Hand-over after the visit to the rehabilitation clinics

The clinics fit adults who have lost one hand below the elbow. They want a myoelectric prosthetic arm: a powered five-finger hand, a socket for the limb and a battery. It has to be cheap for its kind. They expect to fit 300 a year.

What they already have
- A muscle-sensing band, worn apart from the arm, that sends open and close by radio.
- A scan of each limb. The reference limb ends 105 mm short of the sound wrist's line, and measures about 86 by 79 mm at 225 mm behind that line.

What it must do
- Hold a 60 mm bottle, pinch small things and hold a key.
- Pinch with 25 N between the thumb and two fingertips.
- Carry 1.5 kg in the fingers for as long as the wearer likes, using no power.
- Go from open to shut in 2 s at most.
- Bear 30 N on the thumb's tip away from the fingers, and 25 N sideways.
- Survive knocks on the fingers. If a finger is forced open, the repair must be small.
- Set the wrist's turn in steps of 20 degrees or finer. The sound hand must be able to take the hand off, but a single bump must not.
- Let go of an object when the battery is flat.

Limits
- Whole arm 1.1 kg at most.
- Wrist line to middle fingertip 205 mm at most; palm 100 mm wide at most, without the thumb.
- 7.4 V supply, charged by USB-C. One charge lasts 14 hours with 800 open-and-shut cycles. The battery is changed with one hand.
- Worn on bare, sweating skin; ISO 22523 applies.

The maker is a small orthopaedic workshop with lathes, mills, presses, ovens and 3D printers. Around it are the usual suppliers: foundries, moulders, sheet-metal and spring shops, platers, board assemblers, laminators and dealers in standard parts.

**Design reasoning**

**What the loads ask for**

The pinch sets the drive, the carried load asks for a hold without current, and the thumb loads set the thumb's joints and the wrist. The pad of a thumb that is swung wide stands about 115 mm from the forearm's axis, so 25 N sideways there twists the wrist with 2.9 N m. That is more than a 1.5 kg bag does.

**One motor or four**

A motor for each finger would give free grips. Four 16 mm gearmotors weigh 4 x 45 = 180 g instead of 45 g, sit at the far end of the arm, and need four bridges. For a cheap arm I take one motor for four fingers. The wearer has a sound hand, so the thumb is set by hand and has no motor.

The four knuckles need about 3 N m together. A gear train to the knuckles would need some 14:1 beyond the gearmotor and a brake to hold the bag. A Tr 8 x 1.5 screw gives the force and also holds it: its lead angle is 3.8 degrees against a friction angle of about 7. The motor gives 0.22 N m at its current limit. Through 24:40 gears and a screw of 34% efficiency that makes 2π x 0.22 x 1.67 x 0.34 / 0.0015 = 520 N, and I count on 505 N. At 400 rpm the nut moves 6 mm/s, and I count on 5.9. The fingers shut in 10.9 mm, which takes 1.8 s. The chassis's two lower posts stand wider than the upper ones, to clear the 21 mm screw gear.

The bronze nut pulls a crossbar on two 4 mm rods. Four 14 mm links join it to cranks on the fingers, where the lever is 7 mm open, 8.5 mm half closed and 6 mm shut. If one outer finger takes everything, the bar's middle sees up to 505 x 30 = 15,150 N mm on 42.7 mm³, or 355 MPa. 6061 yields at about 275 MPa, so the bar is 7075-T6, which bears about 500 once. Its fatigue at the nut's bore, with the press fit added, is still to be calculated.

**Sharing the pull, and giving way**

Rocking beams would share the pull equally. But with ends 20 mm apart, a beam tips by 33 degrees when one finger lags by the full 10.9 mm, and the palm would have to hold three of them. I put a spring behind the bar for each finger instead: 34 N as fitted, 100 N after 2 mm. Four at 100 N share out 400 N of the pull, and the last 105 N goes straight through the spring seats' tubes. The price is that fingers can differ by only 2 / 8.5 rad, about 13 degrees at a half-closed knuckle, before the drive pulls them rigidly.

In the other direction a light spring lets a knocked finger fold into the palm and come back. A finger that is forced open loads a brass pin with two 1.5 mm necks. At 235 MPa in shear it parts at 2 x 1.77 x 235 = 830 N, 1.6 times the drive's pull, and it is the piece that the clinic replaces. Whether the necks also outlast daily grips needs a fatigue sum.

A crossed link from a fixed rod curls each fingertip segment. The index finger's middle joint goes from 30 to 120 degrees while the knuckle turns through 80. It never straightens fully, which suits gripping.

**A thumb that stays where it is put**

The thumb swings on a bought 3 N m friction insert, from beside the index finger to opposite the fingers. Its hinge has four settings, 18 degrees apart. Friction there would have to hold 30 N x 70 mm = 2.1 N m in a much smaller space, so a sprung pin locks it at a radius of 15 mm. The blade takes 140 N on 1.8 x 2.9 mm, which is 27 MPa. The wearer presses the pin through a soft silicone boot. The boot's folds pay out as the thumb opens, but it is still stretched at the far end of both movements.

**The wrist**

A friction wrist would have to hold 2.9 N m at a 14 mm radius, which is 207 N of rim force, and it would be hard to set by hand. I use 24 notches, 15 degrees apart, and a dog that takes 2.9 N m / 15 mm = 193 N. Two buttons stand opposite each other, each with a hook in the socket's ring. The light one bottoms at 6.4 N and frees only the turn. The stiff one starts to move at 21 N. The hand comes off only with both pressed. Power crosses by a coaxial plug on the axis, so the turn has no end and twists no cable.

**Socket and battery**

The room in front of the limb could hold two cells, but after the wrist's connector there is little length left, and the pack would need a door in the socket's wall. I put it outside, on the inner side of the forearm: two 18650 cells and their board in a case of 105 x 54 x 23 mm. It hooks in by two toes and swings down 13 degrees onto a catch. A spring plunger lifts it when the catch is slid back, so one hand should be enough. The catch covers the USB-C port while the battery is worn.

Laminating over a plaster cast is the usual way to a socket, but the dock and the wrist's seat would be extra work each time. Printed nylon brings them along with the scan. The wall is 2.8 mm, the brim is rolled to 5 mm so that no edge bears on the skin, and a tube vents the cup away from the leads. It is smoothed by hand and sealed with skin-safe paint.

**Making 300 a year**

Shells, chassis, finger segments and battery case would each need an injection mould. At 300 a year I print them in PA12 powder, with 1.8 mm shell walls, 0.25 mm between moving faces, heat-set inserts, and every pivot and bearing seat reamed afterwards. Shafts, screw, nut and studs are turned; forks, crossbar and wrist buttons are milled; links are cut by laser from hard stainless strip. Finger skins, boot and palm pad are pressed in silicone, and the skins stretch on without fasteners. The power button and light windows are printed in resin. I buy the gearmotor, bearings, friction insert, contacts, connectors, cells, dowels and screws.

**Leads, assembly and service**

The hand's lead is finished on the bench with both plugs, passes the wrist plate's bore, and lies in two open notches of the chassis. Two leads run inside the socket from the dock to the wrist. A board in the back of the hand hears the band by radio and limits the motor to 1.8 A.

The chassis is built first: forks, thumb block, crossbar and rods, screw, motor and gears. The finished fingers follow, then the knuckle shaft and the rod of the curling links, pushed in from the side and clipped. Then come wrist plate, board, shells, pad, thumb and boot. For service the pad comes off, then three long screws free the back shell; the palm shell also needs the boot and thumb off. The collar's M3 screws must stay 5 mm long: an 8 mm one would reach into the hooks' groove and block the turn.

**Check against the brief**

- Mass, 1.1 kg: met by estimate, to be weighed. I aimed at 860 g and the pieces add up to about 940 g. Nearly half a kilogram of that is the hand, where it is felt most.
- Length, 205 mm: met; 97 + 44 + 45 = 186 mm even if the finger were quite straight. Width, 100 mm: met, about 90 mm over the side screw's boss.
- 60 mm bottle: met on paper, with about 73 mm between the palm pad and the open thumb's tip. Key grip and small things: the thumb swings from beside the index finger to opposite the fingers; to be tried.
- Pinch, 25 N: to be measured half closed or shut, and missed wide open. Before friction two fingertips give about 36 N half closed or shut, and 28 N wide open. Pulling off-centre costs more: 388 N at the fingers loads the 16 mm bushes with 388 x 20 / 16 = 485 N at each end, and at the screw's friction of 0.12 that takes the other 117 N of the pull. It leaves about 28 N at the very tips, less what the finger pivots rub away, so it must be measured. Gears of 28:36 would shut the hand sooner, but leave only 22 N there. Wide open the hand gives only 22 N: is that enough for the clinics?
- 1.5 kg without power: met, the screw locks. A finger that carries it alone sags a little, until its spring is fully drawn.
- 2 s: to be timed at 7.4 V, and missed on a low battery. With nothing in the hand it takes 1.8 s at 7.4 V, but 1.8 x 7.4 / 6 = 2.2 s at 3 V a cell. A faster motor with the same torque must be found. A full grip takes longer, since the motor slows as the springs are drawn.
- Thumb, 30 N: met at the lock, even at the very end, where 79 mm of lever puts 30 MPa on the blade. 25 N sideways: not shown. At the very end of a fully open thumb it makes 25 x 93 mm = 2.3 N m, and with the usual spread of 20% the 3 N m insert never holds less than 2.4 N m. That leaves 3%, so its maker must warrant the 2.4 N m for a worn insert too, or a stronger one must go in. A 2.2 N m one would slip there, but the 3 N m one makes the thumb over a third stiffer to set: to be tried.
- Knocks: to be tested. Small repair of a finger that is forced open: missed. Near the shut end 830 N also reaches the nylon round the middle joint's pin, at about 60 MPa, so the brass pin may not save it there. The drive alone brings 60 x 505 / 830 = 37 MPa to it, if one finger takes the whole pull. The nylon round that pin and round the curling link's must be made to bear this day after day and to outlast the breaking pin; how has to be worked out. The brass pin itself is a small part, but the shells, the thumb and the finger must come off to reach it. The breaking necks must move to the finger's crank pin, so that palm shell and thumb can stay on; how it is drawn has to be worked out.
- Wrist steps: met, 15 degrees. Single bump: met, two opposite buttons. Taking the hand off needs a 30 N pinch on them; to be tried with one hand.
- Flat battery: possible, but to be tried with one hand. The wearer takes the hand off and winds it open with a 2 mm hexagon key through the wrist plate.
- 7.4 V and USB-C: met, with two 3.7 V cells in series and the port on their board. One-handed change: to be tried. 14 hours: met by estimate with new cells; 14 x 0.1 A + 800 x 3.6 s x 0.6 A = 1.9 Ah of 2.6. Cells worn to 80% hold only 2.1 Ah, so the 0.6 A must be measured.
- Reference limb: met on paper; the socket's room starts about 106 mm behind the wrist line and measures about 86 by 79 mm at 225 mm. To be tried on.
- Skin and ISO 22523: to be tested.
- Price: not costed; quotes must be asked for before release.

The knuckles are open and the hand's covers aren't sealed, so this arm stays out of rain and the sink. The finger pivots run directly in nylon and will wear first; an endurance test must show for how many grips they last.

I haven't yet drawn the stronger finger joints or the moved necks into the model that follows. Both hold up its release, and so do the faster motor, the clinics' answer about the wide-open pinch, and the sums, tests and quotes still open above.

design.py (build123d, millimetres) builds the pieces and their assembly, and ends with product, the parts list, where each made piece names the folder of its shop programs. Its other words: bodies: what moves as one, the first standing still; joins: how the copies of a body hold; joints: a tree, each at 0 in the pose drawn; stops: copies that meet at the end of a range; loops: pins that close a linkage; couples: gears, screws, belts and cables; followers: pushed along until they touch; springs: their two ends; cables: drawn only; order: each copy with the way it comes from, and how far; show: about six seconds of the product at work; stands: false if it is held, hung or bolted down; mounted: what a wall, door or bench holds; slings: cloth or cord fast to two bodies; bends: pressed aside as the other moves; carries: the load of its use; yearly: how many are made in a year; spec: the ratings, loads, sizes and flows of such a product; drives: what moves each axis; tools: tool points with their payload. Part 1 of 4:

FILE: design.py
"""Myoelectric below-elbow arm, right side: a one-motor hand, a quick-release wrist, the socket and its battery.

The arm's own frame: X from the wrist seam to the fingers, Y to the thumb side, Z out of the back of the hand.
"""

import functools
import math
from bisect import bisect
from itertools import accumulate

from build123d import *


AXIS_HEIGHT = 41
CUT, KEEP = Mode.SUBTRACT, Mode.INTERSECT
PLAY = 0.25  # between printed faces that move on each other
PIN, PIN_BORE = 2.5, 2.55  # pivot dowels, and the holes that turn on them
CLEVIS_PIN_L, CRANK_PIN_L, JOINT_PIN_L = 5, 12, 14
TIGHT, BOND = 0.05, 0.2  # steel pins pressed into reamed nylon; room for adhesive in a printed hole
INSERTS = {2: 3, 2.5: 4, 3: 4, 5: 6}  # heat-set inserts, thread and length; their holes are 1 wider than the thread
CLEARANCE = {2: 2.4, 2.5: 2.9, 3: 3.4}

# Socket. Rows: x, y from, y to, z from, z to, fullness
SOCKET_ROWS = [(-15, -22, 22, -22, 22, 2), (-16, -27, 27, -27, 27, 2), (-19, -32, 32, -32, 32, 2.1), (-25, -35, 35, -35, 35, 2.2), (-40, -36, 37, -35, 36, 2.2),
               (-70, -35, 37, -35, 34, 2.2), (-115, -35, 39, -36, 33, 2.2), (-150, -38, 41, -37, 37, 2.2), (-185, -39, 46, -38, 41, 2.2),
               (-225, -36, 56, -42, 43, 2.3), (-270, -27, 72, -43, 43, 2.4), (-330, -12, 84, -40, 35, 2.4)]
SOCKET_WALL = 2.8
# The brim runs round two wings that grip above the elbow: x, degrees from Y toward Z
SOCKET_BRIM = [(-190, 10), (-195, 41), (-215, 56), (-235, 56), (-254, 55), (-273, 59), (-290, 74), (-296, 96), (-290, 117), (-278, 133), (-263, 150), (-262, 178),
               (-275, 202), (-291, 217), (-306, 230), (-317, 246), (-319, 270), (-307, 289), (-287, 297), (-268, 295), (-248, 293), (-227, 299), (-208, 315), (-196, 340)]
BRIM_D = 5  # the brim is rolled, so that no edge bears on the skin
COLLAR_D, COLLAR_LENGTH, COLLAR_BLEND = 46, 17, 6
COLLAR_SCREW_X, COLLAR_SEAT = -6, 22.6
LINER_ROWS = [(-104, -4, 6, -4, 4, 2), (-106, -12, 14, -11, 11, 2), (-113, -21, 24, -20, 20, 2), (-128, -29, 32, -28, 28, 2.1), (-143, -33, 36, -32, 32, 2.2)]
LINER_WALL, LINER_ROOT = 1.6, -134  # the cup for the limb grows out of the wall
VENT_X, VENT_D = -112, 3  # a tube leads air and sweat from the cup's end out through the little finger's side, away from dock and leads

# Battery and dock, measured from the middle of the dock's floor, Z outward
BATTERY_X, DOCK_FLOOR, DOCK_ROLL = -125, 37, 8
BATTERY_L, BATTERY_W, BATTERY_H, BATTERY_BEVEL, CASE_H = 105, 54, 23, 5, 15
CASE_WALL, CASE_FLOOR, CASE_CORNER, DOCK_PLAY = 1.8, 1.5, 3, 0.3
DOCK_ROWS = [(-24, -86, 68, 31.5, 14), (-8, -77, 62, 31.5, 10), (6, -71, 59, 31, 7), (17, -69, 58, 30.3, 6)]  # z, x from, x to, half width, corner
DOCK_SEAM = 14.5
CELL_D, CELL_L, CELL_X, CELL_Y = 18.4, 65, -16, 9.4  # 18650 cells
CELL_Z = CASE_FLOOR + CELL_D / 2
TAB_T, FOAM = 0.2, (44, 34, 2)
CASE_SCREWS = [(x, y) for x in (-45, 45) for y in (-22, 22)]
BMS_X, BMS_Z, BMS_SIZE, BMS_SCREW_Y = -35, 15, (30, 34, 1), 14
USB_SHELL = (7.3, 8.9, 3.2)  # USB Type-C receptacle; the catch covers it while the battery is worn
CONTACT_XS, STUD_D, STUD_HEAD = (33, 43), 2.5, (5, 0.8)
POGO_D, POGO_PIN, POGO_STROKE, POGO_PRESSED = 3, 1.8, 2, 1.5  # the dock's sprung contacts
EJECTOR_X, EJECTOR, EJECTOR_PIN, EJECTOR_STROKE, EJECTOR_PRESSED = 25, (5, 18), 2.4, 2.3, 2  # spring plunger M5 x 18: it lifts the freed end by 7.5
HATCH_X, HATCH_W, HATCH_Z, HATCH_OPENING, HATCH_SCREWS = (17.5, 49.5), 28, (-3.2, -0.2), ((20, 47), 11), [(34, -10), (34, 10)]
TOE_L, TOE_W, TOE_Y, TOE_Z, BATTERY_TILT, END_DRAFT = 2.2, 10, 16, (8.5, 11.5), 13, 5  # the battery hooks in by two toes and swings down
GAUGE_X, GAUGE_OUTLINE = -23, [(5, 0), (-2, 5), (-4, 3), (-4, -3), (-2, -5)]
CATCH_W, CATCH_BACK, CATCH_TAIL, CATCH_FLOOR, CATCH_TOP, CATCH_NOSE, CATCH_TRAVEL = 20, -60.8, -65.6, 6, 21.5, 2.8, 3
CATCH_LEDGE, CATCH_SPRING_Z, CATCH_ROOM, CATCH_RIB = 7.5, 13.8, -64.1, (1.5, (12, 14.5))
CATCH_PIN, CATCH_PIN_D, CATCH_PIN_L = (-58.3, 9.3), 2, 32

# Wrist
SEAM_GAP = 0.3
FLANGE_D, FLANGE_END = 41, 12
STUB_D, STUB_END, STUB_PLAY = 28, -17.5, 0.14
RING_X, RING_GROOVE, RING_CORD = -12, (31.4, 2.7), 2  # O-ring 28 x 2 in the receiver, squeezed 12%: it keeps the hand from rattling
RECEIVER_FLOOR, RECEIVER_END, MOUTH_D = -18, -20, 31
HOOK_X, HOOK_GROOVE, HOOK_TOP, LEAD_IN = (-7.3, -4.5), 33.2, 16, 25  # the lead-in is the angle of every catch's ramp, and of the receiver's mouth
DOG_X, DOG_W, NOTCHES, NOTCH_W, NOTCH_DEPTH = (-3.5, -0.5), 1.85, 24, 2, 4.7  # the turn button's dog locks the wrist in a notch of the receiver
BUTTON_X, BUTTON_W, BUTTON_Z, BUTTON_CORNER = (3, 9), 17, (8.8, 28), 2.1
LEG_W, LEG_Z, LEG_BLEND, LATCH_PLAY = 6, (10.5, 13.5), 1.6, 0.1
LATCH_TRAVEL = 2.6  # the back's light button frees only the turn; the hand comes off when the palm's stiff one is pressed as well
LATCH_SPRING_Y, LATCH_SPRING_TOP = 5.4, 20.4
KEEPER_Z, KEEPER_D, KEEPER_L, KEEPER_ROOM = 17, 2.5, 8, (5.3, 3.2, 3.3)  # a pin in the wrist plate keeps each button in, by a blind slot in its head
JACK_THREAD, JACK_FLANGE = (8, 1), (10, 2)  # M8 x 1 panel socket, 5.5 x 2.5 barrel
PLUG_THREAD, PLUG_FLANGE = (11, 1), (13, 2)  # M11 x 1 panel plug: the JST XH plug of its finished lead passes the tapped hole
GROMMET_HOLE, GROMMET_FLANGE = 12, (16, 2)  # grommet 12 x 8 for a 2 mm panel: the socket floats in it
PLUG_SEAT, PLUG_ROOM = -11.5, 22
POSTS, POST_D = [(side * y, z) for side in (-1, 1) for y, z in ((14.1, -9.6), (13.2, 10.3))], 6.4  # the lower two stand wider, clear of the screw gear
POST_SCREW_SEAT = 7.5
WELL_Y, WELL_D, WELL_FLOOR = 12.2, 11, 3  # two wells lighten the wrist plate's flange

# Palm. Rows: x, y from, y to, z from, z to, fullness of the back, of the palm, place of the crease, depth of the facet, height of the knuckle ridges
PALM_ROWS = [(-4, -21, 21, -22, 22, 2, 2, 0.45, 0, 0), (0, -23, 23, -23, 23, 2, 2, 0.45, 0, 0), (12, -29, 30, -23.5, 25.5, 2.4, 2.5, 0.48, 0.8, 0),
             (30, -34, 39, -22.5, 26.5, 2.7, 3.2, 0.55, 1, 0), (50, -37.5, 43, -22, 26, 2.9, 3.6, 0.62, 1, 0.1), (70, -40, 43, -21, 23.5, 3.1, 3.8, 0.69, 1, 0.5),
             (86, -41, 41.5, -19.5, 19.5, 3.4, 4, 0.74, 0.9, 1), (104, -41, 41.5, -16, 14.5, 4, 4, 0.78, 0.6, 1.3)]
SEAM_Z, SHELL_WALL = -2, 1.8
BACK_FRONT, PALM_FRONT, KNUCKLE_ROOM, KNUCKLE_ARCH = 100, 90.3, 10.8, (20, 12.2)  # the lip arches over each finger: diameter, crown
SHELL_SCREWS, PILLAR_D, PILLAR_Z, SHELL_SCREW_L = [(43, -21.5), (84.5, -17), (84.5, 17)], 6, (-13, 5), 25
LIGHT_X, LIGHT_SIZE, KEY_X, KEY_SIZE, KEY_TOP = 23.5, (2.8, 9), 32.5, (6.5, 18), 27.4
PAD_OUTLINE = [(18, 5), (44, 3), (64, 12), (80, 22.5), (89.3, 22.5), (85, -32), (60, -31), (18, -19)]
PAD_CORNERS = [7, 30, 40, 7, 5, 7, 60, 11]
PAD_SEAT, PAD_TILT, PAD_T, PAD_RIB_PITCH, PAD_GROOVE = (50, -21), 2, 2, 3.8, (1.2, 0.8)
PAD_SCREWS, PAD_RING, PAD_DISC = [(26, -6), (74, -24)], 8.6, (56, -9, 10)
PAD_PLATE = 1  # the rubber is bonded on a plate, which the screws clamp

# Thumb. Places round the ball of the thumb are (x, degrees from Y toward the palm), seen from THENAR_EYE
THENAR_EYE, THENAR_AIM = (8, 6), 55
BOOT_EDGE = [(8, 55), (12, 72), (24, 83), (40, 81), (56, 70), (72, 56), (82, 43), (69, 37), (56, 26), (38, 22.5), (20, 30), (11, 41)]
STRIP_EDGE = [(2.5, 55), (5.5, 79), (21, 96), (42, 96), (60, 84), (77, 63), (92, 44), (92, 22), (72, 9), (40, 7), (16, 12), (5.5, 34)]
STRIP_T, STRIP_STARTS, STRIP_SPLIT, BOOT_FLANGE = 2.6, {1: 19, -1: 26.5}, 47, 1.2
BOOT_LAP, BOOT_SQUEEZE, BOOT_BEAD = 2, 0.35, (1, 0.6)  # of the flange under the strips; width and height of the bead along its edge
THUMB_OPENING = (17, 58)  # in the palm shell, under the boot
SIDE_SCREWS, PALM_SCREWS, STRIP_SCREW_SEAT = [(24, 21.5), (48, 17.5), (85, 27)], [(32, 90), (66, 69)], 1.8
STRIP_LAND = 5.3  # the strips bear on the shell round each screw, and the boot's flange is notched there
BRIGHT_SCREW, BRIGHT_TILT, BRIGHT_BOSS, BRIGHT_BLEND, BRIGHT_INSERT = (68.5, 47.4, -6.8), 22, 9, 34, 7.8  # the insert's depth
SWING_AXIS, SWING, SWING_RANGE = (26, -14), 45, (15, 105)
THUMB_X, THUMB_OFFSET = 33, 21
BARREL_D, BARREL_L, THUMB_LUG, TONGUE_T, TONGUE_BLEND, HINGE_BOSS = 15, 16, 7.5, 3, 2.2, (11, 8)  # the boss: across, long
DOWEL, DOWEL_BORE, STOP_PIN_L, HINGE_PIN_L, HINGE_FLAT = 4, 4.05, 24, 18, 5  # the thumb's dowels and their holes; the flat for the hinge pin's set screw
FRICTION_D, FRICTION_L, FRICTION_SHAFT, KNURL = 10, 20, 5, 0.04  # the friction insert on which the thumb swings
TOOTH_R, TOOTH_SPAN, SWING_STOP = 9.5, 40, (9.65, 160)  # the block's tooth runs between two stops; the first one's radius and angle
TORQUE_ARM_T, TORQUE_ARM_W, TORQUE_ARM_HUB, TORQUE_ARM_SCREW = 4, 8, 12, (26.5, 0)
LOCK, LOCK_STEP, LOCK_NOTCHES, LOCK_HORN = (15, 8), 18, 4, (17.4, 19)  # radius and angle of the hinge's lock pin, and of the horns beyond its last notches
LOCK_FLANK, LOCK_BLADE, LOCK_WINDOW = (14.1, 15.9), 2, 16.3  # radii between which the pin's blade bears on a tooth, its width, the radius of the window beside it
LOCK_HEAD, LOCK_CORNER, LOCK_PLAY, LOCK_TRAVEL = 6.5, 2.1, 0.1, 3.3  # the pin is square, so that it can't turn
LOCK_LENGTHS, LOCK_CUP = (5, 2.9, 3.6, 6), (4.8, 3.2)  # guide, blade, window and button; the seat of its spring
# Rows from the thumb's hinge: x, z, lean, half height, half width
THUMB_ROWS = [(-10, -4, 22, 10, 8.6), (0, 0, 22, 11, 9), (12, 4.2, 20, 11.2, 10.2), (26, 9.4, 17, 10.6, 11.1), (38, 12.7, 10, 10.6, 11), (46, 13.8, 5, 10.2, 10.8),
              (55, 14.4, 2, 9.3, 10.3), (64, 14.3, 0, 9.8, 10.8), (70, 14.3, 0, 9.3, 10.3)]
THUMB_CUFF, THUMB_DOME = 40, 9
THUMB_HOLLOW, POWDER_D, POWDER_XS = (33, 3.8), 5, (47, 67)  # where the hollow starts, and how far under the skin; the holes that empty it
THUMB_SCALLOP = (11, (6, -13, -7.1), (26, -7.5, -6))  # leaves the boot room between thumb and strip at the end of the swing: diameter and ends
THUMB_RIDGE = [(30, -1.5), (35, 0.2), (39, 1.7), (44, 1.2)]  # the knuckle behind the sleeve: x, and how far it stands over the thumb's back
# Corners of the boot's folds, from the swing axis: x and z at the back, x and z at the front, half width. The deep ones at the front pay out as the thumb opens
BOOT_ROWS = [(-22, -8, 24, -8, 11.5), (-22, 4, 23.5, 7, 11.5), (-21, 9.5, 23.3, 13.2, 11.3),
             (-22.6, 12, 30.3, 13.3, 15), (-19, 19, 30.3, 14.5, 15), (-16.6, 20.6, 23.6, 14.9, 12), (-15.1, 22.6, 23.6, 16.3, 12),
             (-14.8, 25.8, 30.8, 15.3, 15.4), (-9.7, 30.8, 30.8, 16.4, 15.4), (-6.4, 31.6, 25.5, 18, 12.8), (-4.2, 33.4, 25.7, 19.2, 12.8),
             (-2, 38, 27.4, 19, 14.6), (5.6, 40.2, 28.5, 19.1, 14.2), (9, 38.6, 29.4, 19.3, 11.8), (11.5, 41.3, 30.3, 19.4, 13.8)]
BOOT_GIRTH = [(1, 0.7), (1, 0.8), (0.88, 1), (0.65, 1)]  # from its front to its back: share of that width, wall
BOOT_ROLL = [(29, 12.4), (29, 8.8), (23, 8.45)]  # its end rolls back inside to the cuff: along the thumb from the hinge, radius
CUFF_ANGLE, CUFF_ENDS, CUFF_D, CUFF_STRETCH = 20, (20.2, 23.4), 18, 0.8  # the cuff: its lean, ends and outside
THUMB_NECK = [(16, 20), (16, 28), (26, 37)]  # diameter, along the thumb
TIE, TIE_HEAD, TIE_BITE = (2.5, 1), (4.4, 3.6), 0.2  # cable tie 100 x 2.5: width and thickness of strap and head

# Fingers: y, knuckle to middle joint, knuckle to sleeve, middle joint to tip, girth
FINGERS = {"Index": (30, 44, 25, 42, 1), "Middle": (10, 44, 24, 45, 1), "Ring": (-10, 41, 23.5, 42, 1), "Little": (-30, 36, 21, 35, 0.94)}
FINGER_PITCH, FINGER_W, FINGER_H, FINGER_FULL = 20, 18.2, 17.6, 2.6
KNUCKLE, FLEX, BEND, FLEX_RANGE = (97, -1), 26, 58, (0, 80)
SLEEVE_WALL, STRETCH, CUFF_LEAN, KNUCKLE_ROUND, KNUCKLE_FAN = 1.6, 0.3, 12, 1.5, 4.5
SLEEVE_SEAM, CUFF_FLARE = (0.6, 0.2), 1.1  # width and height of the seam where a sleeve's mould parts; the base's rim stands over the sleeve
SLEEVE_VENT = (12, 1.2)  # from the tip, and its diameter: it lets the air out when the sleeve is pulled on
TIP_SHAPE = [(0, 1, 1), (0.3, 0.95, 0.97), (0.6, 0.85, 0.91), (0.8, 0.87, 0.93), (1, 0.83, 0.9)]  # share of the length, of the height, of the width
SHAFT, SHAFT_BORE, SHAFT_L, ANCHOR_L, SHAFT_CHAMFER = 3, 3.05, 76, 68, (0.6, 0.5)
CLIPS = {SHAFT: (2.3, 6, 0.6), PIN: (1.9, 4.5, 0.5)}  # E-clips DIN 6799 by their shafts: groove, outside, thickness
KNUCKLE_CLIPS, ANCHOR_CLIPS = (-FINGER_PITCH, FINGER_PITCH), (0,)  # they lie between the fingers
ANCHOR = (4.5, 3.2)  # from the knuckle: the fixed rod of the coupling links
CRANK, CURL = (5.5, -6.5), (4.3, -2.6)  # pin of the push link on the base, of the coupling link on the core
LINK_T, LINK_EYE, LINK_W, PUSH_LINK = 1.5, 5, 3.2, 14
LINK_WINGS, WING_BACK = (1.6, 8.4), 3.7  # the fold spring bears on two wings of the push link, so far behind the crank pin
LINK_SLOT, LUG_Y, CORE_TONGUE, CURL_EAR, CRANK_BOSS = 2, 4, 8, 3.4, 6.6
FORK_EYES, FORK_FOOT, FORK_Z, FORK_SCREW_Z, FORK_SLOT_X = (5.6, 5), 4, (-3.2, 9.2), 6.8, 94.5  # the knuckle forks: eyes of shaft and rod, thickness and span of the foot

# Drive
DRIVE_Z, MODULE, MOTOR_TEETH, SCREW_TEETH, BACKLASH = -9, 0.5, 24, 40, 0.05
MOTOR_Z = DRIVE_Z + MODULE * (MOTOR_TEETH + SCREW_TEETH) / 2
MOTOR_D, MOTOR_L, MOTOR_SHAFT, MOTOR_SCREW_Y = 16, (18, 26, 6), (3, 12, 2.5), 5.5  # lengths of gearbox, can and encoder; shaft, its length, over its flat
GEAR_X, GEAR_HUB, GEAR_FACE = 15, (10, 4.5), 3
PLATE_X, PLATE_W, PLATE_SCREWS = (25.5, 28, 32), 19.2, [(-13.3, -3), (13.3, -3)]  # back, floor of the seats, front
REAR_BEARING, FRONT_BEARING, THRUST_BEARING, RING_RELIEF = (5, 13, 4), (4, 9, 4), (5, 10, 4), (9, 0.3)  # 695, 684 and F5-10M; room for the 695's inner ring
WASHER_SEAT, THRUST_X = (10.3, 1), 39  # holds the housing washer of each thrust bearing, with room to centre itself; the floor of the front one's
SCREW_TAIL, SCREW_NECK, SCREW_X = 4, 6.1, (12.4, 56, 82.5)  # tail, start and end of the thread
KEY_SOCKET, KEY_HOLE = (2, 2, 2.6), 3  # with the hand taken off, a 2 mm hexagon key through the wrist plate winds the fingers open
SCREW_D, LEAD = 8, 1.5  # Tr 8 x 1.5, drawn plain at its major diameter
NUT_D, NUT_L, NUT_FLANGE, NUT_FLATS, NUT_PRESS, PRESS = 11, 11.5, (14, 2.5), 11.4, 0.035, 0.02
NUT_RELIEF = (9.5, 1.5)  # in the flange's face: with the hand open the nut stops on the chassis, clear of the front bearing
BAR_SIZE, BAR_BOSS, BAR_CHAMFER = (69, 12, 8), 15, 0.3
GUIDE_Y, GUIDE_D, GUIDE_L, BUSH_D, BUSH_L, BUSH_BORE = 21.5, 4, 40, 6.5, 16, 4.1
GUIDE_LUG_GAP, GUIDE_LUG_W = 0.7, 7  # two lugs of the palm shell stand before the guide rods' ends, and keep them in
CLEVIS_D, CLEVIS_BORE, CLEVIS_EYE, CLEVIS_NOSE, STEM_D, STEM_THREAD = 5.95, 6, 8, 3, 3.95, (3, 5)
CLEVIS_PRESS, CLEVIS_PIN_CHAMFER = 0.03, 0.2
SHEAR_NECK, SHEAR_GROOVE = 1.5, 0.4  # the clevis pin's two necks shear at 830 N, 1.6 times the drive's pull: 65 N at a bent finger's tip
GRASP_WASHER = (4, 8, 1)  # shim ring DIN 988
GRASP_TRAVEL = 2  # the springs' stroke; the crossbar runs on past the shut fist by as much, so that a thin handle is held as hard as a thick one
SEAT_HEAD, SPRING_GUIDE = (7, 2), 5.1  # the seat's hexagon: across flats, height
REAR_WALL, FRONT_WALL, RAIL_T, GUSSET_T, LEAD_NOTCH = (32, 37), (83, 87), 4, 4, 5
WIRE_NOTCH, WIRE_NOTCH_W = (-17.5, 11), 3.6  # the supply lead is laid into two open notches: in the chassis's foot, and at this y and z in its rear wall
BOARD_X, BOARD_W, BOARD_Z, BOARD_T, BOARD_CORNER, BOARD_HOLE = (19, 66), 32, 17, 1.2, 3, 2.2
BOARD_SCREWS = [(x, y) for x in (22.5, 62.5) for y in (-12.5, 12.5)]
SWITCH_H, SWITCH_BODY, SWITCH_KNOB, SWITCH_TRAVEL = 5, (6, 3.5), 3.5, 0.25
HEADERS = {"Supply": (44, -12.3, 7.4, 5.8, 7), "Motor": (51, 12.3, 13.9, 4.5, 6)}  # JST XH 2 and PH 6 under the board: x, y, length, width, height
# Coil springs: wire, outside, active coils, free and fitted length
SPRINGS = {"Grasp": (1.5, 8.4, 4, 14.5, 13.5),  # 34 to 100 N: the four together share out 400 N of the drive's pull, and the seats' tubes pass on the rest
           "Fold": (0.7, 7.7, 7, 27, CLEVIS_EYE + PUSH_LINK - WING_BACK),  # 8 to 17 N: a knocked finger folds into the palm against it, and springs back
           "Button": (0.4, 3.8, 12, 18.5, 14.4),  # the pair takes 4 to 6.4 N
           "Release": (0.6, 4.2, 12, 19.5, 14.4),  # the pair takes 21 N to move, and 30 N to let the hand go
           "Catch": (0.4, 4, 7, 12.5, 9), "Lock": (0.4, 4.5, 4, 9.5, LOCK_CUP[1] + LOCK_TRAVEL)}


# ---------------------------------------------------------------- linkage

def swung(point, degrees):
    """A point (x, z) of a finger, flexed toward the palm."""
    c, s = math.cos(math.radians(degrees)), math.sin(math.radians(degrees))
    return point[0] * c + point[1] * s, point[1] * c - point[0] * s


def polar(radius, degrees):
    return radius * math.cos(math.radians(degrees)), radius * math.sin(math.radians(degrees))


def crank_pin(flex):
    return tuple(k + c for k, c in zip(KNUCKLE, swung(CRANK, flex)))


def eye_x(flex):
    """Where the plunger's eye stands at that angle of the knuckles."""
    x, z = crank_pin(flex)
    return x - math.sqrt(PUSH_LINK ** 2 - (z - DRIVE_Z) ** 2)


def middle_joint(length):
    return tuple(k + c for k, c in zip(KNUCKLE, swung((length, 0), FLEX)))


def curl_pin(length):
    return tuple(k + c for k, c in zip(middle_joint(length), swung(CURL, FLEX + BEND)))


ANCHOR_AT = (KNUCKLE[0] + ANCHOR[0], KNUCKLE[1] + ANCHOR[1])
BAR_FRONT = eye_x(FLEX) - CLEVIS_EYE
BAR_BACK = BAR_FRONT - BAR_SIZE[2]
SHUT = eye_x(FLEX) - eye_x(FLEX_RANGE[1])
GRIP_RANGE = (BAR_FRONT + NUT_FLANGE[1] - FRONT_WALL[0], SHUT + GRASP_TRAVEL)
GUIDE_STOP = BAR_FRONT - BUSH_L - GRIP_RANGE[1]
WASHER_X = BAR_BACK - GRASP_WASHER[2]
SEAT_X = WASHER_X - SPRINGS["Grasp"][4] - SEAT_HEAD[1]
PLUNGER_STOP, FOLD_TRAVEL = SEAT_X - SHUT, SHUT - GRIP_RANGE[0]  # driven or knocked, a finger shuts until its spring seat lands on the chassis
BOARD_TOP = BOARD_Z + BOARD_T
RAMP_RUN = 1 / math.tan(math.radians(LEAD_IN))
TOE_PIVOT = (BATTERY_L / 2 + DOCK_PLAY, 0, TOE_Z[1])
LOCK_SWEEP, LOCK_OVERRUN = LOCK_STEP * (LOCK_NOTCHES - 1), 0.5
THUMB_RANGE = (-LOCK_OVERRUN, LOCK_SWEEP + LOCK_OVERRUN)
LOCK_END = TONGUE_T / 2 + LOCK_LENGTHS[0]


# ---------------------------------------------------------------- features

def rod(d, a, b, mode=Mode.ADD):
    a, b = Vector(a), Vector(b)
    add(Solid.make_cylinder(d / 2, (b - a).length, Plane(a, z_dir=b - a)), mode=mode)


def hole(d, a, b):
    rod(d, a, b, CUT)


def cross_rod(d, at, half, mode=Mode.ADD):
    """A cylinder along Y through (x, z)."""
    rod(d, (at[0], -half, at[1]), (at[0], half, at[1]), mode)


def block(xs, ys, zs, mode=Mode.ADD, corner=0, along=Axis.Z):
    (x0, x1), (y0, y1), (z0, z1) = sorted(xs), sorted(ys), sorted(zs)
    box = Solid.make_box(x1 - x0, y1 - y0, z1 - z0, Plane((x0, y0, z0)))
    add(box.fillet(corner, box.edges().filter_by(along)) if corner else box, mode=mode)


def about(size, middle=0):
    return middle - size / 2, middle + size / 2


def insert_hole(thread, mouth, inward):
    """The seat of a heat-set insert, with room behind it for the screw's tip."""
    mouth, inward = Vector(mouth), Vector(inward)
    hole(thread + 1, mouth, mouth + inward * INSERTS[thread])
    hole(CLEARANCE[thread], mouth, mouth + inward * (INSERTS[thread] + 1.2))


def turned(profile, mode=Mode.ADD):
    """Revolves (diameter, z) points about Z."""
    with BuildSketch(Plane.XZ) as section:
        Polygon(*[(d / 2, z) for d, z in profile], align=None)
    revolve(section.sketch, Axis.Z, mode=mode)


def hexagon(flats, zs, mode=Mode.ADD):
    with BuildSketch(Plane.XY.offset(zs[0])) as section:
        RegularPolygon(flats / 2, 6, major_radius=False)
    extrude(section.sketch, zs[1] - zs[0], mode=mode)


def side_plate(points, half, mode=Mode.ADD):
    """An outline of (x, z) points, extruded both ways along Y."""
    with BuildSketch(Plane.XZ) as outline:
        Polygon(*points, align=None)
    extrude(outline.sketch, half, both=True, mode=mode)


def oval_plate(size, at, zs, grow=0, mode=Mode.ADD):
    """A round-ended plate that lies across the hand."""
    with BuildSketch(Plane.XY.offset(zs[0])) as outline:
        with Locations((at, 0)):
            SlotOverall(size[1] + 2 * grow, size[0] + 2 * grow, rotation=90)
    extrude(outline.sketch, zs[1] - zs[0], mode=mode)


def arc_slot(plane, radius, angles, width):
    with BuildSketch(plane) as slot:
        SlotArc(Edge.make_circle(radius, start_angle=angles[0], end_angle=angles[1]), width)
    return slot.sketch


def seat(point, way, across=None):
    """Stands a piece at that point with its Z along that way."""
    return Plane(point, x_dir=across, z_dir=way).location


# ---------------------------------------------------------------- sculpted bodies

def between(rows, places):
    """The rows at these values of their first column, on curves that never overshoot the given ones."""
    way = 1 if rows[-1][0] > rows[0][0] else -1
    rates = [[(v - u) / (b[0] - a[0]) for u, v in zip(a, b)] for a, b in zip(rows, rows[1:])]
    slopes = [rates[0], *([2 * p * q / (p + q) if p * q > 0 else 0 for p, q in zip(a, b)] for a, b in zip(rates, rates[1:])), rates[-1]]
    out = []
    for place in places:
        k = min(max(bisect([way * r[0] for r in rows], way * place) - 1, 0), len(rows) - 2)
        h = rows[k + 1][0] - rows[k][0]
        t = (place - rows[k][0]) / h
        out.append([(1 + 2 * t) * (1 - t) ** 2 * a + t * (1 - t) ** 2 * h * p + t * t * (3 - 2 * t) * b + t * t * (t - 1) * h * q
                    for a, b, p, q in zip(rows[k], rows[k + 1], slopes[k], slopes[k + 1])])
    return out


def steps(first, last, count):
    return [first + (last - first) * k / count for k in range(count + 1)]


def squircle(degrees, fullness):
    """A point of a unit section: fullness 2 is a circle, 4 nearly a square."""
    c, s = polar(1, degrees)
    size = (abs(c) ** fullness + abs(s) ** fullness) ** (-1 / fullness)
    return c * size, s * size


def closed_curve(points):
    """A smooth closed curve in two halves."""
    count, half = len(points), len(points) // 2
    at = lambda k: points[k % count]
    way = lambda k: (at(k + 1) - at(k - 1)) * (2 / 3) - (at(k + 2) - at(k - 2)) / 12
    return Wire([Edge.make_spline([at(k) for k in range(a, a + half + 1)], [way(a), way(a + half)], parameters=list(range(half + 1)), scale=False) for a in (0, half)])


def skin(rings):
    return Solid.make_loft([closed_curve(ring) for ring in rings])


def patches(bands):
    """Each band is a few rings of control points, and has four Bezier patches round it."""
    return [Face.make_bezier_surface([(ring + ring)[k:k + 4] for ring in band]) for band in bands for k in (0, 3, 6, 9)]


def patched(bands):
    ends = [Face(Wire([Edge.make_bezier(*(ring + ring)[k:k + 4]) for k in (0, 3, 6, 9)])) for ring in (bands[0][0], bands[-1][-1])]
    return Solid(Shell(patches(bands) + ends)).fix()


def smooth_bands(rings):
    """Bands that run through these rings without a crease."""
    gaps = [sum((q - p).length for p, q in zip(a, b)) for a, b in zip(rings, rings[1:])]
    rates = [[(q - p) / gap for p, q in zip(a, b)] for a, b, gap in zip(rings, rings[1:], gaps)]
    slopes = [rates[0], *([(p * h + q * g) / (g + h) for p, q in zip(a, b)] for a, b, g, h in zip(rates, rates[1:], gaps, gaps[1:])), rates[-1]]
    return [[rings[k], [p + v * gap / 3 for p, v in zip(rings[k], slopes[k])], [p - v * gap / 3 for p, v in zip(rings[k + 1], slopes[k + 1])], rings[k + 1]] for k, gap in enumerate(gaps)]


def grown(rings, by):
    """Rings across X, moved out by a wall's thickness."""
    out = []
    for i, ring in enumerate(rings):
        before, after = rings[max(i - 1, 0)], rings[min(i + 1, len(rings) - 1)]
        points = []
        for k, p in enumerate(ring):
            tangent = ring[(k + 1) % len(ring)] - ring[k - 1]
            normal, run = Vector(0, tangent.Z, -tangent.Y).normalized(), after[k] - before[k]
            points.append(p + normal * by * math.hypot(1, run.dot(normal) / run.X))
        out.append(points)
    return out


def limb_ring(x, y0, y1, z0, z1, fullness):
    return [Vector(x, (y0 + y1) / 2 + u * (y1 - y0) / 2, (z0 + z1) / 2 + v * (z1 - z0) / 2) for u, v in (squircle(10 + 18 * k, fullness) for k in range(20))]


def palm_ring(x, y0, y1, z0, z1, back, palm, crease, facet, ridges):
    """The back is domed, with a facet along the little finger's side and a ridge behind each knuckle."""
    middle, half, fine = (y0 + y1) / 2, (y1 - y0) / 2, []
    top, foot = (-crease, (1 - crease ** back) ** (1 / back)), squircle(168, back)
    for degrees in range(-90, 271):
        u, v = squircle(degrees, back if 0 < degrees < 180 else palm)
        if foot[0] < u < top[0] and v > 0:
            side = (top[1] - foot[1], foot[0] - top[0])
            shrink = (side[0] * top[0] + side[1] * top[1]) / (side[0] * u + side[1] * v)
            u, v = (w * (1 + facet * (shrink - 1)) for w in (u, v))
        y = middle + u * half
        wave = -ridges * (1 + math.cos(2 * math.pi * y / FINGER_PITCH)) * v * v * (v > 0 and abs(y) < 1.5 * FINGER_PITCH)
        fine.append(Vector(x, y, SEAM_Z + v * (z1 - SEAM_Z if v > 0 else SEAM_Z - z0) + wave))
    run = [0, *accumulate((b - a).length for a, b in zip(fine, fine[1:]))]
    spots = [(bisect(run, s) - 1, s) for s in steps(0, run[-1], 48)[:-1]]
    return [fine[i] + (fine[i + 1] - fine[i]) * ((s - run[i]) / (run[i + 1] - run[i])) for i, s in spots]


@functools.cache
def palm_body(grow=0):
    rings = [palm_ring(*row) for row in between(PALM_ROWS, (-4, 0, 5, 11, 19, 29, 41, 53, 65, 76, 86, 95, 104))]
    return skin(grown(rings, grow))


def bent_ring(x, z, lean, height, width, fullness=FINGER_FULL):
    """Control points of a section of a finger or thumb, square to a line that leans up by so many degrees."""
    up, corner = Vector(-math.sin(math.radians(lean)), 0, math.cos(math.radians(lean))), 2 ** (-1 / fullness)
    reach = (1 - corner) / 0.75
    side = [(corner, -corner), (corner + reach, reach - corner), (corner + reach, corner - reach)]
    return [Vector(x, u * width, z) + up * (v * height) for turn in range(4) for u, v in (swung(point, -90 * turn) for point in side)]


def digit(rows):
    return patched(smooth_bands([bent_ring(*row) for row in rows]))


def domed(row, depth):
    """Rows that close a finger or thumb beyond its last one."""
    x, z, lean, height, width = row
    return [(x + dx, z + dz, lean, height * size, width * size) for size, rise in (polar(1, a) for a in (22, 46, 68, 82)) for dx, dz in [polar(depth * rise, lean)]]


def tip_rows(length, girth, wall):
    """The outer segment, from the middle joint."""
    dome = 8 * girth
    rows = [(t * (length - dome), (1 - h) * 2.5, 0, FINGER_H / 2 * girth * h - wall, FINGER_W / 2 * girth * w - wall) for t, h, w in between(TIP_SHAPE, (0, 0.1, 0.22, 0.4, 0.6, 0.8, 1))]
    return rows + domed(rows[-1], dome - wall)


def sleeve_body(name, wall=0):
    """A finger from its cuff round the middle joint to the tip; with a wall, the room inside."""
    _, reach, cuff, length, girth = FINGERS[name]
    tip, rows = tip_rows(length, girth, wall), []
    ramp = lambda t: KNUCKLE_ROUND * math.log(1 + math.exp(t / KNUCKLE_ROUND))
    bend = lambda t, over: BEND / (1 + math.exp(-t / over))
    for t, z, _, height, width in [(t, *tip[0][1:]) for t in (cuff - reach - 4 - wall, -12.5, -7.5, -3.5)] + tip:
        (dx, dz), lean = swung((ramp(t), z), BEND), bend(t, KNUCKLE_FAN)
        swell = 0.8 * math.exp(-(t / 5) ** 2)
        rows.append((reach - ramp(-t) + dx, dz, -lean, height / math.cos(math.radians(bend(t, KNUCKLE_ROUND) - lean)) + swell, width))
    return digit(rows)


def thumb_body(first, wall=0):
    rows = [(x, z, lean, h - wall, w - wall) for x, z, lean, h, w in between(THUMB_ROWS, [first, *[row[0] for row in THUMB_ROWS if row[0] > first]])]
    return digit([(*row, 2.4) for row in rows + domed(rows[-1], THUMB_DOME - wall)])


def thumb_cuff():
    """The plane where the thumb's sleeve begins."""
    x, z, lean, *_ = between(THUMB_ROWS, [THUMB_CUFF])[0]
    dx, dz = polar(1, lean - CUFF_LEAN)
    return Plane((x, 0, z), z_dir=(dx, 0, dz))


def finger_cuff(name):
    dx, dz = polar(1, -CUFF_LEAN)
    return Plane((FINGERS[name][2], 0, 0), z_dir=(dx, 0, dz))


SWING_PLACE = Pos(THUMB_X, *SWING_AXIS) * Rot(-90 - SWING, 0, 0)
THUMB_PLACE, CUFF_PLACE = SWING_PLACE * Pos(0, 0, THUMB_OFFSET), Rot(0, 90 - CUFF_ANGLE, 0)


def boot_station(x0, z0, x1, z1):
    """Middle, lean and half height of a section of the boot."""
    return (x0 + x1) / 2, (z0 + z1) / 2, math.degrees(math.atan2(x1 - x0, z0 - z1)), math.dist((x0, z0), (x1, z1)) / 2


def octagon(*row):
    """The corners between which a section is rounded."""
    return [p for k, p in enumerate(bent_ring(*row)) if k % 3]


def bellows(side):
    """The boot's folds, rounded between their corners: their outside (1), or the room inside them (-1)."""
    shares, walls = zip(*[BOOT_GIRTH[k] for k in (1, 2, 3, 3, 2, 1, 0, 0)])
    rolled = lambda along, radius: octagon(polar(along, CUFF_ANGLE)[0], polar(along, CUFF_ANGLE)[1] + THUMB_OFFSET, CUFF_ANGLE, radius, radius, 2)
    corners = [[Vector(p.X, p.Y * share, p.Z) for p, share in zip(octagon(*boot_station(*ends), width, 2.5), shares)] for *ends, width in BOOT_ROWS]
    corners += [rolled(*row) for row in BOOT_ROLL]
    rings = []
    for before, ring, after in zip(corners, corners[1:], corners[2:]):
        tangents = [ring[(k + 1) % 8] - ring[k - 1] for k in range(8)]
        normals = [(t.cross(p - a).normalized(), t.cross(b - p).normalized()) for t, a, p, b in zip(tangents, before, ring, after)]
        rings.append([p + (m + n) * (side * wall / 2 / (1 + m.dot(n))) for p, (m, n), wall in zip(ring, normals, walls)])
    foot, cuff = [Vector(p.X, p.Y, BOOT_ROWS[0][1]) for p in rings[0]], rolled(BOOT_ROLL[-1][0], BOOT_ROLL[-1][1] - side * min(walls) / 2)
    ends = [foot, *([(p + q) / 2 for p, q in zip(a, b)] for a, b in zip(rings, rings[1:])), cuff]
    rounded = lambda ring: [p for k in (0, 2, 4, 6) for p in ((ring[k - 1] + ring[k]) / 2, ring[k], ring[k + 1])]
    return SWING_PLACE * patched([list(map(rounded, band)) for band in zip(ends, rings, ends[1:])])


def round_neck(profile):
    """Revolves (diameter, distance from the hinge) points about the thumb's neck."""
    with BuildPart(mode=Mode.PRIVATE) as body:
        turned(profile)
    return CUFF_PLACE * body.part


def neck_disc(d, ends):
    return round_neck([(0, ends[0]), (d, ends[0]), (d, ends[1]), (0, ends[1])])


def thenar_way(degrees):
    y, z = polar(1, -degrees)
    return Vector(0, y, z)


def thenar_patch(outline, shrink=0):
    """A wedge that cuts this outline out of the ball of the thumb, nearly square to its surface."""
    rings = []
    for depth in (12, 48):
        flat = [Vector(x, 0, 0) + thenar_way(a) * (depth / math.cos(math.radians(a - THENAR_AIM))) + Vector(0, *THENAR_EYE) for x, a in outline]
        inward = [thenar_way(THENAR_AIM).cross(flat[(k + 1) % len(flat)] - flat[k - 1]).normalized() for k in range(len(flat))]
        way = math.copysign(1, inward[0].X)
        rings.append([p + n * way * shrink for p, n in zip(flat, inward)])
    return Solid.make_loft([closed_curve(ring) for ring in rings], ruled=True)


@functools.cache
def thenar_seat(place):
    """A plane that touches the palm shell at (x, degrees), Z outward."""
    ray = Axis((place[0], *THENAR_EYE), thenar_way(place[1]))
    point, normal = max(palm_body().find_intersection_points(ray), key=lambda hit: (hit[0] - ray.position).dot(ray.direction))
    return Plane(point, z_dir=normal)


BRIGHT_PLANE = Plane(BRIGHT_SCREW, x_dir=(1, 0, 0), z_dir=thenar_way(-BRIGHT_TILT))
PAD_PLANE = Plane((Pos(PAD_SEAT[0], 0, PAD_SEAT[1]) * Rot(0, -PAD_TILT, 0) * Pos(-PAD_SEAT[0], 0, 0)))  # Z into the hand


def pad_outline(grow=0, height=0):
    with BuildSketch() as outline:
        Polygon(*PAD_OUTLINE, align=None)
        for corner, radius in zip(PAD_OUTLINE, PAD_CORNERS):
            fillet(outline.vertices().sort_by_distance((*corner, 0))[0], radius)
        if grow:
            offset(amount=grow)
    face = outline.face()
    return Pos(0, 0, height) * (face if face.normal_at().Z > 0 else -face)


DOCK_PLACE = Rot(DOCK_ROLL, 0, 0) * Pos(BATTERY_X, 0, -DOCK_FLOOR) * Rot(180, 0, 0)


def socket_rings(places):
    return [limb_ring(*row) for row in between(SOCKET_ROWS, places)]


SOCKET_STATIONS = (-26, -34, -46, -62, -82, -104, -126, -148, -170, -192, -214, -236, -258, -282, -306, -330)


def brim_curve(inset):
    """The line of the brim, so far under the socket's outside."""
    points = []
    for x, degrees in SOCKET_BRIM:
        (_, y0, y1, z0, z1, fullness), = between(SOCKET_ROWS, [x])
        u, v = squircle(degrees, fullness)
        points.append(Vector(x, (y0 + y1) / 2 + u * ((y1 - y0) / 2 - inset), (z0 + z1) / 2 + v * ((z1 - z0) / 2 - inset)))
    return closed_curve(points)


# ---------------------------------------------------------------- socket and battery

def dock_frame():
    rim, x0, x1, half, corner = DOCK_ROWS[-1]
    with BuildPart() as dock:
        for z, back, front, width, radius in DOCK_ROWS:
            with BuildSketch(Plane.XY.offset(z)):
                with Locations(((back + front) / 2, 0)):
                    RectangleRounded(front - back, 2 * width, radius)
        loft()
        fillet(dock.edges().group_by(Axis.Z)[-1], 1.2)
        with BuildPart(mode=CUT):  # the seam under the dock's frame
            block(about(200), about(100), about(0.6, DOCK_SEAM))
            block((x0 + 0.2, x1 - 0.2), about(2 * half - 0.6), (0, rim), CUT, corner=corner)
    return dock.part


def dock_bay():
    """The room for the battery, its toes, the catch and the contact plate."""
    rim, size = DOCK_ROWS[-1][0], (BATTERY_L + 2 * DOCK_PLAY, BATTERY_W + 2 * DOCK_PLAY)
    with BuildPart() as bay:
        block(*map(about, size), (0, rim + 1), corner=CASE_CORNER + DOCK_PLAY)
        add(bay.part.rotate(Axis(TOE_PIVOT, (0, 1, 0)), BATTERY_TILT))  # room to swing it in
        with BuildSketch(Plane.XY.offset(rim - 0.8)):
            RectangleRounded(*size, CASE_CORNER + DOCK_PLAY)
        extrude(amount=1.8, taper=-35)  # lead-in
        for side in (-1, 1):
            block((0, BATTERY_L / 2 + TOE_L + 0.6), about(TOE_W + 0.8, side * TOE_Y), (TOE_Z[0] - 1, TOE_Z[1] + 0.1))
        block((CATCH_ROOM, 0), about(CATCH_W + 2 * PLAY), (CATCH_FLOOR, rim + 1))
        block((CATCH_ROOM, 0), about(CATCH_W + 2 * (CATCH_RIB[0] + PLAY)), (CATCH_RIB[1][0] - PLAY, CATCH_RIB[1][1] + PLAY))
        rod(SPRINGS["Catch"][1] + 0.4, (CATCH_ROOM, 0, CATCH_SPRING_Z), (CATCH_ROOM - 1, 0, CATCH_SPRING_Z))
        cross_rod(CATCH_PIN_D + BOND, CATCH_PIN, 40)
        block((HATCH_X[0] - PLAY, HATCH_X[1] + PLAY), about(HATCH_W + 2 * PLAY), (HATCH_Z[0], 0), corner=3 + PLAY)
        block(HATCH_OPENING[0], about(HATCH_OPENING[1]), (-10, 0), corner=3)
        for x, y in HATCH_SCREWS:
            rod(3, (x, y, 0), (x, y, HATCH_Z[0] - INSERTS[2]))
            rod(CLEARANCE[2], (x, y, 0), (x, y, -10))
    return bay.part


def socket_rooms():
    """The room for the limb, smooth from the cup's end to the brim, and the hollow in front of the cup, where the leads run."""
    cup = [limb_ring(*row) for row in between(LINER_ROWS, (-104, -106, -110, -116, -124, -133, -145))]
    limb = [limb_ring(-105.6, -3, 5, -3, 3, 2), limb_ring(-107.4, -11, 13, -10, 10, 2), *grown(cup, -LINER_WALL)[2:], *grown(socket_rings((-158, *SOCKET_STATIONS[8:])), -SOCKET_WALL)]
    with BuildPart() as backing:
        block((HATCH_X[0] - 2, HATCH_X[1] + 2), about(HATCH_W + 2), (HATCH_Z[0] - INSERTS[2] - 1, 0), corner=4)
    with BuildPart() as hollow:
        add(skin([limb_ring(RECEIVER_END - 1.5, -27, 27, -27, 27, 2), *grown(socket_rings(SOCKET_STATIONS), -SOCKET_WALL)]))
        split(bisect_by=Plane.YZ.offset(LINER_ROOT))
        add([skin(cup), DOCK_PLACE * backing.part], mode=CUT)
        hole(VENT_D + 2 * LINER_WALL, (VENT_X, 0, 0), (VENT_X, -40, 0))
    return skin(limb), hollow.part


def brim_roll():
    rings = []
    for middle, outer in zip(brim_curve(SOCKET_WALL / 2).edges(), brim_curve(-6).edges()):
        for t in steps(0, 1, 20)[:-1]:
            section = Plane(middle @ t, x_dir=middle % t, z_dir=(middle % t).cross(outer @ t - middle @ t))
            rings.append([section.from_local_coords(p) for p in bent_ring(0, 0, 0, BRIM_D / 2, BRIM_D / 2, 2)])
    return Solid(Shell(patches(smooth_bands(rings[-1:] + rings + rings[:2])[1:-1]))).fix()


def make_socket():
    with BuildPart() as socket:
        add(skin(socket_rings((-15, -15.8, -17.6, -21, *SOCKET_STATIONS))))
        with BuildSketch():
            with BuildLine():
                neck = Polyline((-COLLAR_LENGTH, COLLAR_D / 2 + COLLAR_BLEND), (-COLLAR_LENGTH, 0), (-SEAM_GAP, 0), (-SEAM_GAP, COLLAR_D / 2), (COLLAR_BLEND + 1.5 - COLLAR_LENGTH, COLLAR_D / 2))
                TangentArc(neck @ 1, neck @ 0, tangent=(-1, 0))
            make_face()
        revolve(axis=Axis.X)
        add(DOCK_PLACE * dock_frame())
        for room in socket_rooms():
            add(room, mode=CUT)
        split(bisect_by=Shell.make_loft([brim_curve(-6), brim_curve(9)], ruled=True), keep=Keep.BOTH)
        add(socket.solids().sort_by(SortBy.VOLUME)[-1], mode=Mode.REPLACE)
        add(brim_roll())
        add(DOCK_PLACE * dock_bay(), mode=CUT)
        hole(FLANGE_D + 2 * BOND, (0, 0, 0), (RECEIVER_END, 0, 0))
        hole(FLANGE_D - 5, (0, 0, 0), (-24, 0, 0))
        hole(VENT_D, (VENT_X, 0, 0), (VENT_X, -40, 0))
        for side in (-1, 1):
            hole(CLEARANCE[3], (COLLAR_SCREW_X, 0, 0), (COLLAR_SCREW_X, side * 30, 0))
            hole(6.2, (COLLAR_SCREW_X, side * COLLAR_SEAT, 0), (COLLAR_SCREW_X, side * 30, 0))
    return socket.part


HATCH_SCREW_SEAT, POGO_FLANGE, EJECTOR_TOP = HATCH_Z[1] - 1.7, (-1.2, -0.6), EJECTOR_PRESSED - EJECTOR_STROKE


def make_contact_plate():
    """Carries the contacts and the ejector. Unscrewed, it lifts out on the slack of its leads."""
    with BuildPart() as plate:
        block(HATCH_X, about(HATCH_W), HATCH_Z, corner=3)
        block((HATCH_OPENING[0][0] + PLAY, HATCH_OPENING[0][1] - PLAY), about(HATCH_OPENING[1] - 2 * PLAY), (HATCH_Z[1] - INSERTS[EJECTOR[0]], HATCH_Z[0]), corner=3)
        hole(EJECTOR[0] + 1, (EJECTOR_X, 0, 0), (EJECTOR_X, 0, -10))
        for x in CONTACT_XS:
            hole(POGO_D + BOND, (x, 0, 0), (x, 0, -10))
            hole(POGO_D + 1.3, (x, 0, 0), (x, 0, POGO_FLANGE[0]))
        for x, y in HATCH_SCREWS:
            hole(CLEARANCE[2], (x, y, 0), (x, y, -10))
            hole(4.4, (x, y, 0), (x, y, HATCH_SCREW_SEAT))
    return plate.part

def make_battery_case():
    """Its toes also key it: turned round, it stands on the dock's rim."""
    half, inside, draft = BATTERY_L / 2, (BATTERY_L - 2 * CASE_WALL, BATTERY_W - 2 * CASE_WALL), TOE_Z[1] * math.tan(math.radians(END_DRAFT))
    with BuildPart() as case:
        block(about(BATTERY_L), about(BATTERY_W), (0, CASE_H), corner=CASE_CORNER)
        chamfer(case.edges().group_by(Axis.Z)[0], 0.6)
        side_plate([(-half, TOE_Z[1]), (-half, 0), (draft - half, 0)], BATTERY_W, CUT)
        block((draft - inside[0] / 2, inside[0] / 2), about(inside[1]), (CASE_FLOOR, CASE_H), CUT, corner=1.5)
        block((2 - half, 4.4 - half), about(CATCH_W + 4), (1, CASE_H))
        block((-half, CATCH_NOSE - 0.1 - half), about(CATCH_W + 1), (CATCH_LEDGE, CASE_H - 1), CUT)  # the catch's notch
        for side in (-1, 1):
            with BuildSketch(Plane.XZ.offset(side * TOE_Y)):
                Polygon((half - 1, TOE_Z[0]), (half + TOE_L - 1, TOE_Z[0]), (half + TOE_L, TOE_Z[0] + 1), (half + TOE_L, TOE_Z[1] - 0.3), (half + TOE_L - 0.5, TOE_Z[1]), (half - 1, TOE_Z[1]), align=None)
            extrude(amount=TOE_W / 2, both=True)
        for x in (CELL_X + 10, CELL_X + 36):  # cradles
            for side in (-1, 1):
                block(about(2, x), (side * 3, side * (inside[1] / 2 + 0.5)), (1, CELL_Z))
        block(about(1.6, CELL_X - TAB_T - 0.8), (-inside[1] / 2 - 0.5, -3), (1, CELL_Z + 2))
        block(about(1.6, CELL_X - TAB_T - 0.8), (3, inside[1] / 2 + 0.5), (1, CELL_Z + 2))
        block((CELL_X + CELL_L + TAB_T + 0.6, inside[0] / 2 + 0.5), about(24), (1, CASE_H))
        block((EJECTOR_X - 6, CONTACT_XS[-1] + 3), about(5.6), (1, 3))  # backs the studs and the ejector's push
        for side in (-1, 1):
            hole(CELL_D + 0.3, (CELL_X, side * CELL_Y, CELL_Z + 0.15), (CELL_X + CELL_L, side * CELL_Y, CELL_Z + 0.15))
            rod(6, (BMS_X, side * BMS_SCREW_Y, 1), (BMS_X, side * BMS_SCREW_Y, BMS_Z))
            insert_hole(2, (BMS_X, side * BMS_SCREW_Y, BMS_Z), (0, 0, -1))
        for x, y in CASE_SCREWS:
            rod(6.6, (x, y, 1), (x, y, CASE_H - 1))
            hole(CLEARANCE[2], (x, y, 0), (x, y, CASE_H))
            hole(4.3, (x, y, 0), (x, y, CASE_H - 10))
        for x in CONTACT_XS:
            hole(STUD_D + BOND, (x, 0, 0), (x, 0, 4))
            hole(STUD_HEAD[0] + 0.3, (x, 0, 0), (x, 0, STUD_HEAD[1]))
    return case.part


def gauge_plate(zs, grow=0, mode=Mode.ADD):
    with BuildSketch(Plane.XY.offset(zs[0])) as outline:
        with Locations((GAUGE_X, 0)):
            Polygon(*GAUGE_OUTLINE[::-1], align=None)
        fillet(outline.vertices(), 0.8)
        if grow:
            offset(amount=grow)
    extrude(outline.sketch, zs[1] - zs[0], dir=(0, 0, 1), mode=mode)


def make_battery_lid():
    with BuildPart() as lid:
        for wall, mode in ((0, Mode.ADD), (CASE_WALL, CUT)):
            half, top, bevel = BATTERY_W / 2 - wall, BATTERY_H - wall, BATTERY_BEVEL - 0.6 * wall
            with BuildPart(mode=mode):
                with BuildSketch(Plane.YZ):
                    Polygon((-half, CASE_H), (half, CASE_H), (half, top - bevel), (half - bevel, top), (bevel - half, top), (-half, top - bevel), align=None)
                extrude(amount=BATTERY_L / 2 - wall, both=True)
                block(about(BATTERY_L - 2 * wall), about(2 * half), (0, BATTERY_H), KEEP, corner=CASE_CORNER - wall * 0.8)
        block((BATTERY_L / 2 - 11, BATTERY_L / 2 - 10), about(BATTERY_W), (BATTERY_H - 0.5, BATTERY_H), CUT)
        for side in (-1, 1):  # finger grips
            block((-33, -8), (side * BATTERY_W / 2, side * (BATTERY_W / 2 - 3.5)), (BATTERY_H - BATTERY_BEVEL - 0.5, BATTERY_H - 1.8))
        block((-BATTERY_L / 2, BMS_X), about(USB_SHELL[1] + 2 * PLAY), (CASE_H, BMS_Z + BMS_SIZE[2] + USB_SHELL[2] + PLAY), CUT)
        for x, y in CASE_SCREWS:
            rod(5.8, (x, y, CASE_H - 1), (x, y, CASE_H + 5))
            insert_hole(2, (x, y, CASE_H - 1), (0, 0, 1))
        gauge_plate((CASE_H, BATTERY_H), 0.05, CUT)
    return lid.part


def make_gauge_window():
    with BuildPart() as window:
        gauge_plate((BATTERY_H - CASE_WALL - 1, BATTERY_H + 0.2))
        gauge_plate((BATTERY_H - CASE_WALL - 1, BATTERY_H - CASE_WALL), 1)
    return window.part


def make_foam_pad():
    with BuildPart() as pad:
        block(about(FOAM[0]), about(FOAM[1]), (0, FOAM[2]), corner=3)
    return pad.part


STUD_PROFILE = [(0, 0), (STUD_HEAD[0], 0), (STUD_HEAD[0], STUD_HEAD[1]), (STUD_D, STUD_HEAD[1]), (STUD_D, 3.6), (1.9, 4), (0, 4)]


def make_contact_stud():
    with BuildPart() as stud:
        turned(STUD_PROFILE)
    return stud.part


def make_battery_catch():
    """Slides on two ribs, as far as its cross pin lets it; the battery pushes it back on its way in."""
    front, rim, ledge = -BATTERY_L / 2 - 0.4, DOCK_ROWS[-1][0] + PLAY, CATCH_LEDGE + 0.1
    nose = front + CATCH_NOSE
    with BuildPart() as catch:
        side_plate([(CATCH_BACK, CATCH_FLOOR + PLAY), (front, CATCH_FLOOR + PLAY), (front, ledge), (nose, ledge), (nose, ledge + 0.8), (front, ledge + 0.8 + CATCH_NOSE * RAMP_RUN),
                    (front, CATCH_TOP - 1), (front - 1, CATCH_TOP), (CATCH_TAIL + 2, CATCH_TOP), (CATCH_TAIL, CATCH_TOP - 2), (CATCH_TAIL, rim), (CATCH_BACK, rim)], CATCH_W / 2)
        block((CATCH_BACK, front), about(CATCH_W + 2 * CATCH_RIB[0]), CATCH_RIB[1])
        with BuildSketch(Plane.XZ):
            with Locations((CATCH_PIN[0] + CATCH_TRAVEL / 2, CATCH_PIN[1])):
                SlotOverall(CATCH_TRAVEL + CATCH_PIN_D + 0.04, CATCH_PIN_D + 2 * PLAY + 0.1)
        extrude(amount=CATCH_W, both=True, mode=CUT)
        hole(SPRINGS["Catch"][1] + 0.4, (CATCH_BACK, 0, CATCH_SPRING_Z), (CATCH_ROOM - 1 + SPRINGS["Catch"][4], 0, CATCH_SPRING_Z))
        for x in (front - 3, front - 6):
            block(about(1, x), about(CATCH_W), (CATCH_TOP - 0.5, CATCH_TOP), CUT)
    return catch.part


# ---------------------------------------------------------------- wrist (Z along the forearm, X to the thumb side)

RECEIVER_OUTSIDE = [(FLANGE_D - 1, RECEIVER_END), (FLANGE_D, RECEIVER_END + 0.5), (FLANGE_D, -0.4), (FLANGE_D - 0.8, 0)]
RECEIVER_BORE = [(MOUTH_D, 0), (STUB_D, (STUB_D - MOUTH_D) / 2 * RAMP_RUN), (STUB_D, RECEIVER_FLOOR)]
HOOK_ROOM, NOTCH_R = (HOOK_X[0] - 0.4, HOOK_X[1] + 0.1), HOOK_TOP + 0.1
RECEIVER_GROOVES = [(HOOK_GROOVE, HOOK_ROOM), (RING_GROOVE[0], about(RING_GROOVE[1], RING_X))]


def make_wrist_receiver():
    """Bonded and screwed into the socket's collar. The hand's hooks run in its groove, and the dog drops into the notches of its lip."""
    with BuildPart() as receiver:
        turned([(GROMMET_HOLE, RECEIVER_END), *RECEIVER_OUTSIDE, *RECEIVER_BORE, (GROMMET_HOLE, RECEIVER_FLOOR)])
        for d, (back, front) in RECEIVER_GROOVES:
            hole(d, (0, 0, back), (0, 0, front))
        with BuildSketch():
            with PolarLocations(NOTCH_R - NOTCH_W, NOTCHES):
                SlotCenterToCenter(2 * NOTCH_W, NOTCH_W)
        extrude(amount=-NOTCH_DEPTH, mode=CUT)
        for side in (-1, 1):
            hole(3, (side * STUB_D / 2, 0, COLLAR_SCREW_X), (side * FLANGE_D, 0, COLLAR_SCREW_X))
    return receiver.part


STUB, PLUG_BORE = STUB_D - STUB_PLAY, PLUG_THREAD[0] - PLUG_THREAD[1]
WRIST_OUTSIDE = [(STUB - 1.4, STUB_END), (STUB, STUB_END + 1.5), (STUB, SEAM_GAP), (FLANGE_D - 0.6, SEAM_GAP), (FLANGE_D, SEAM_GAP + 0.3), (FLANGE_D, FLANGE_END - 0.5), (FLANGE_D - 1, FLANGE_END)]
WRIST_BORE = [(PLUG_BORE, FLANGE_END), (PLUG_BORE, PLUG_SEAT + 10), (PLUG_THREAD[0], PLUG_SEAT + 10), (PLUG_THREAD[0], PLUG_SEAT), (PLUG_ROOM, PLUG_SEAT), (PLUG_ROOM, STUB_END)]
HEAD_FLOOR, LEG_FLOOR, POST_COUNTERBORE = LATCH_SPRING_TOP - SPRINGS["Button"][4], LEG_Z[0] - LATCH_TRAVEL, 4.8
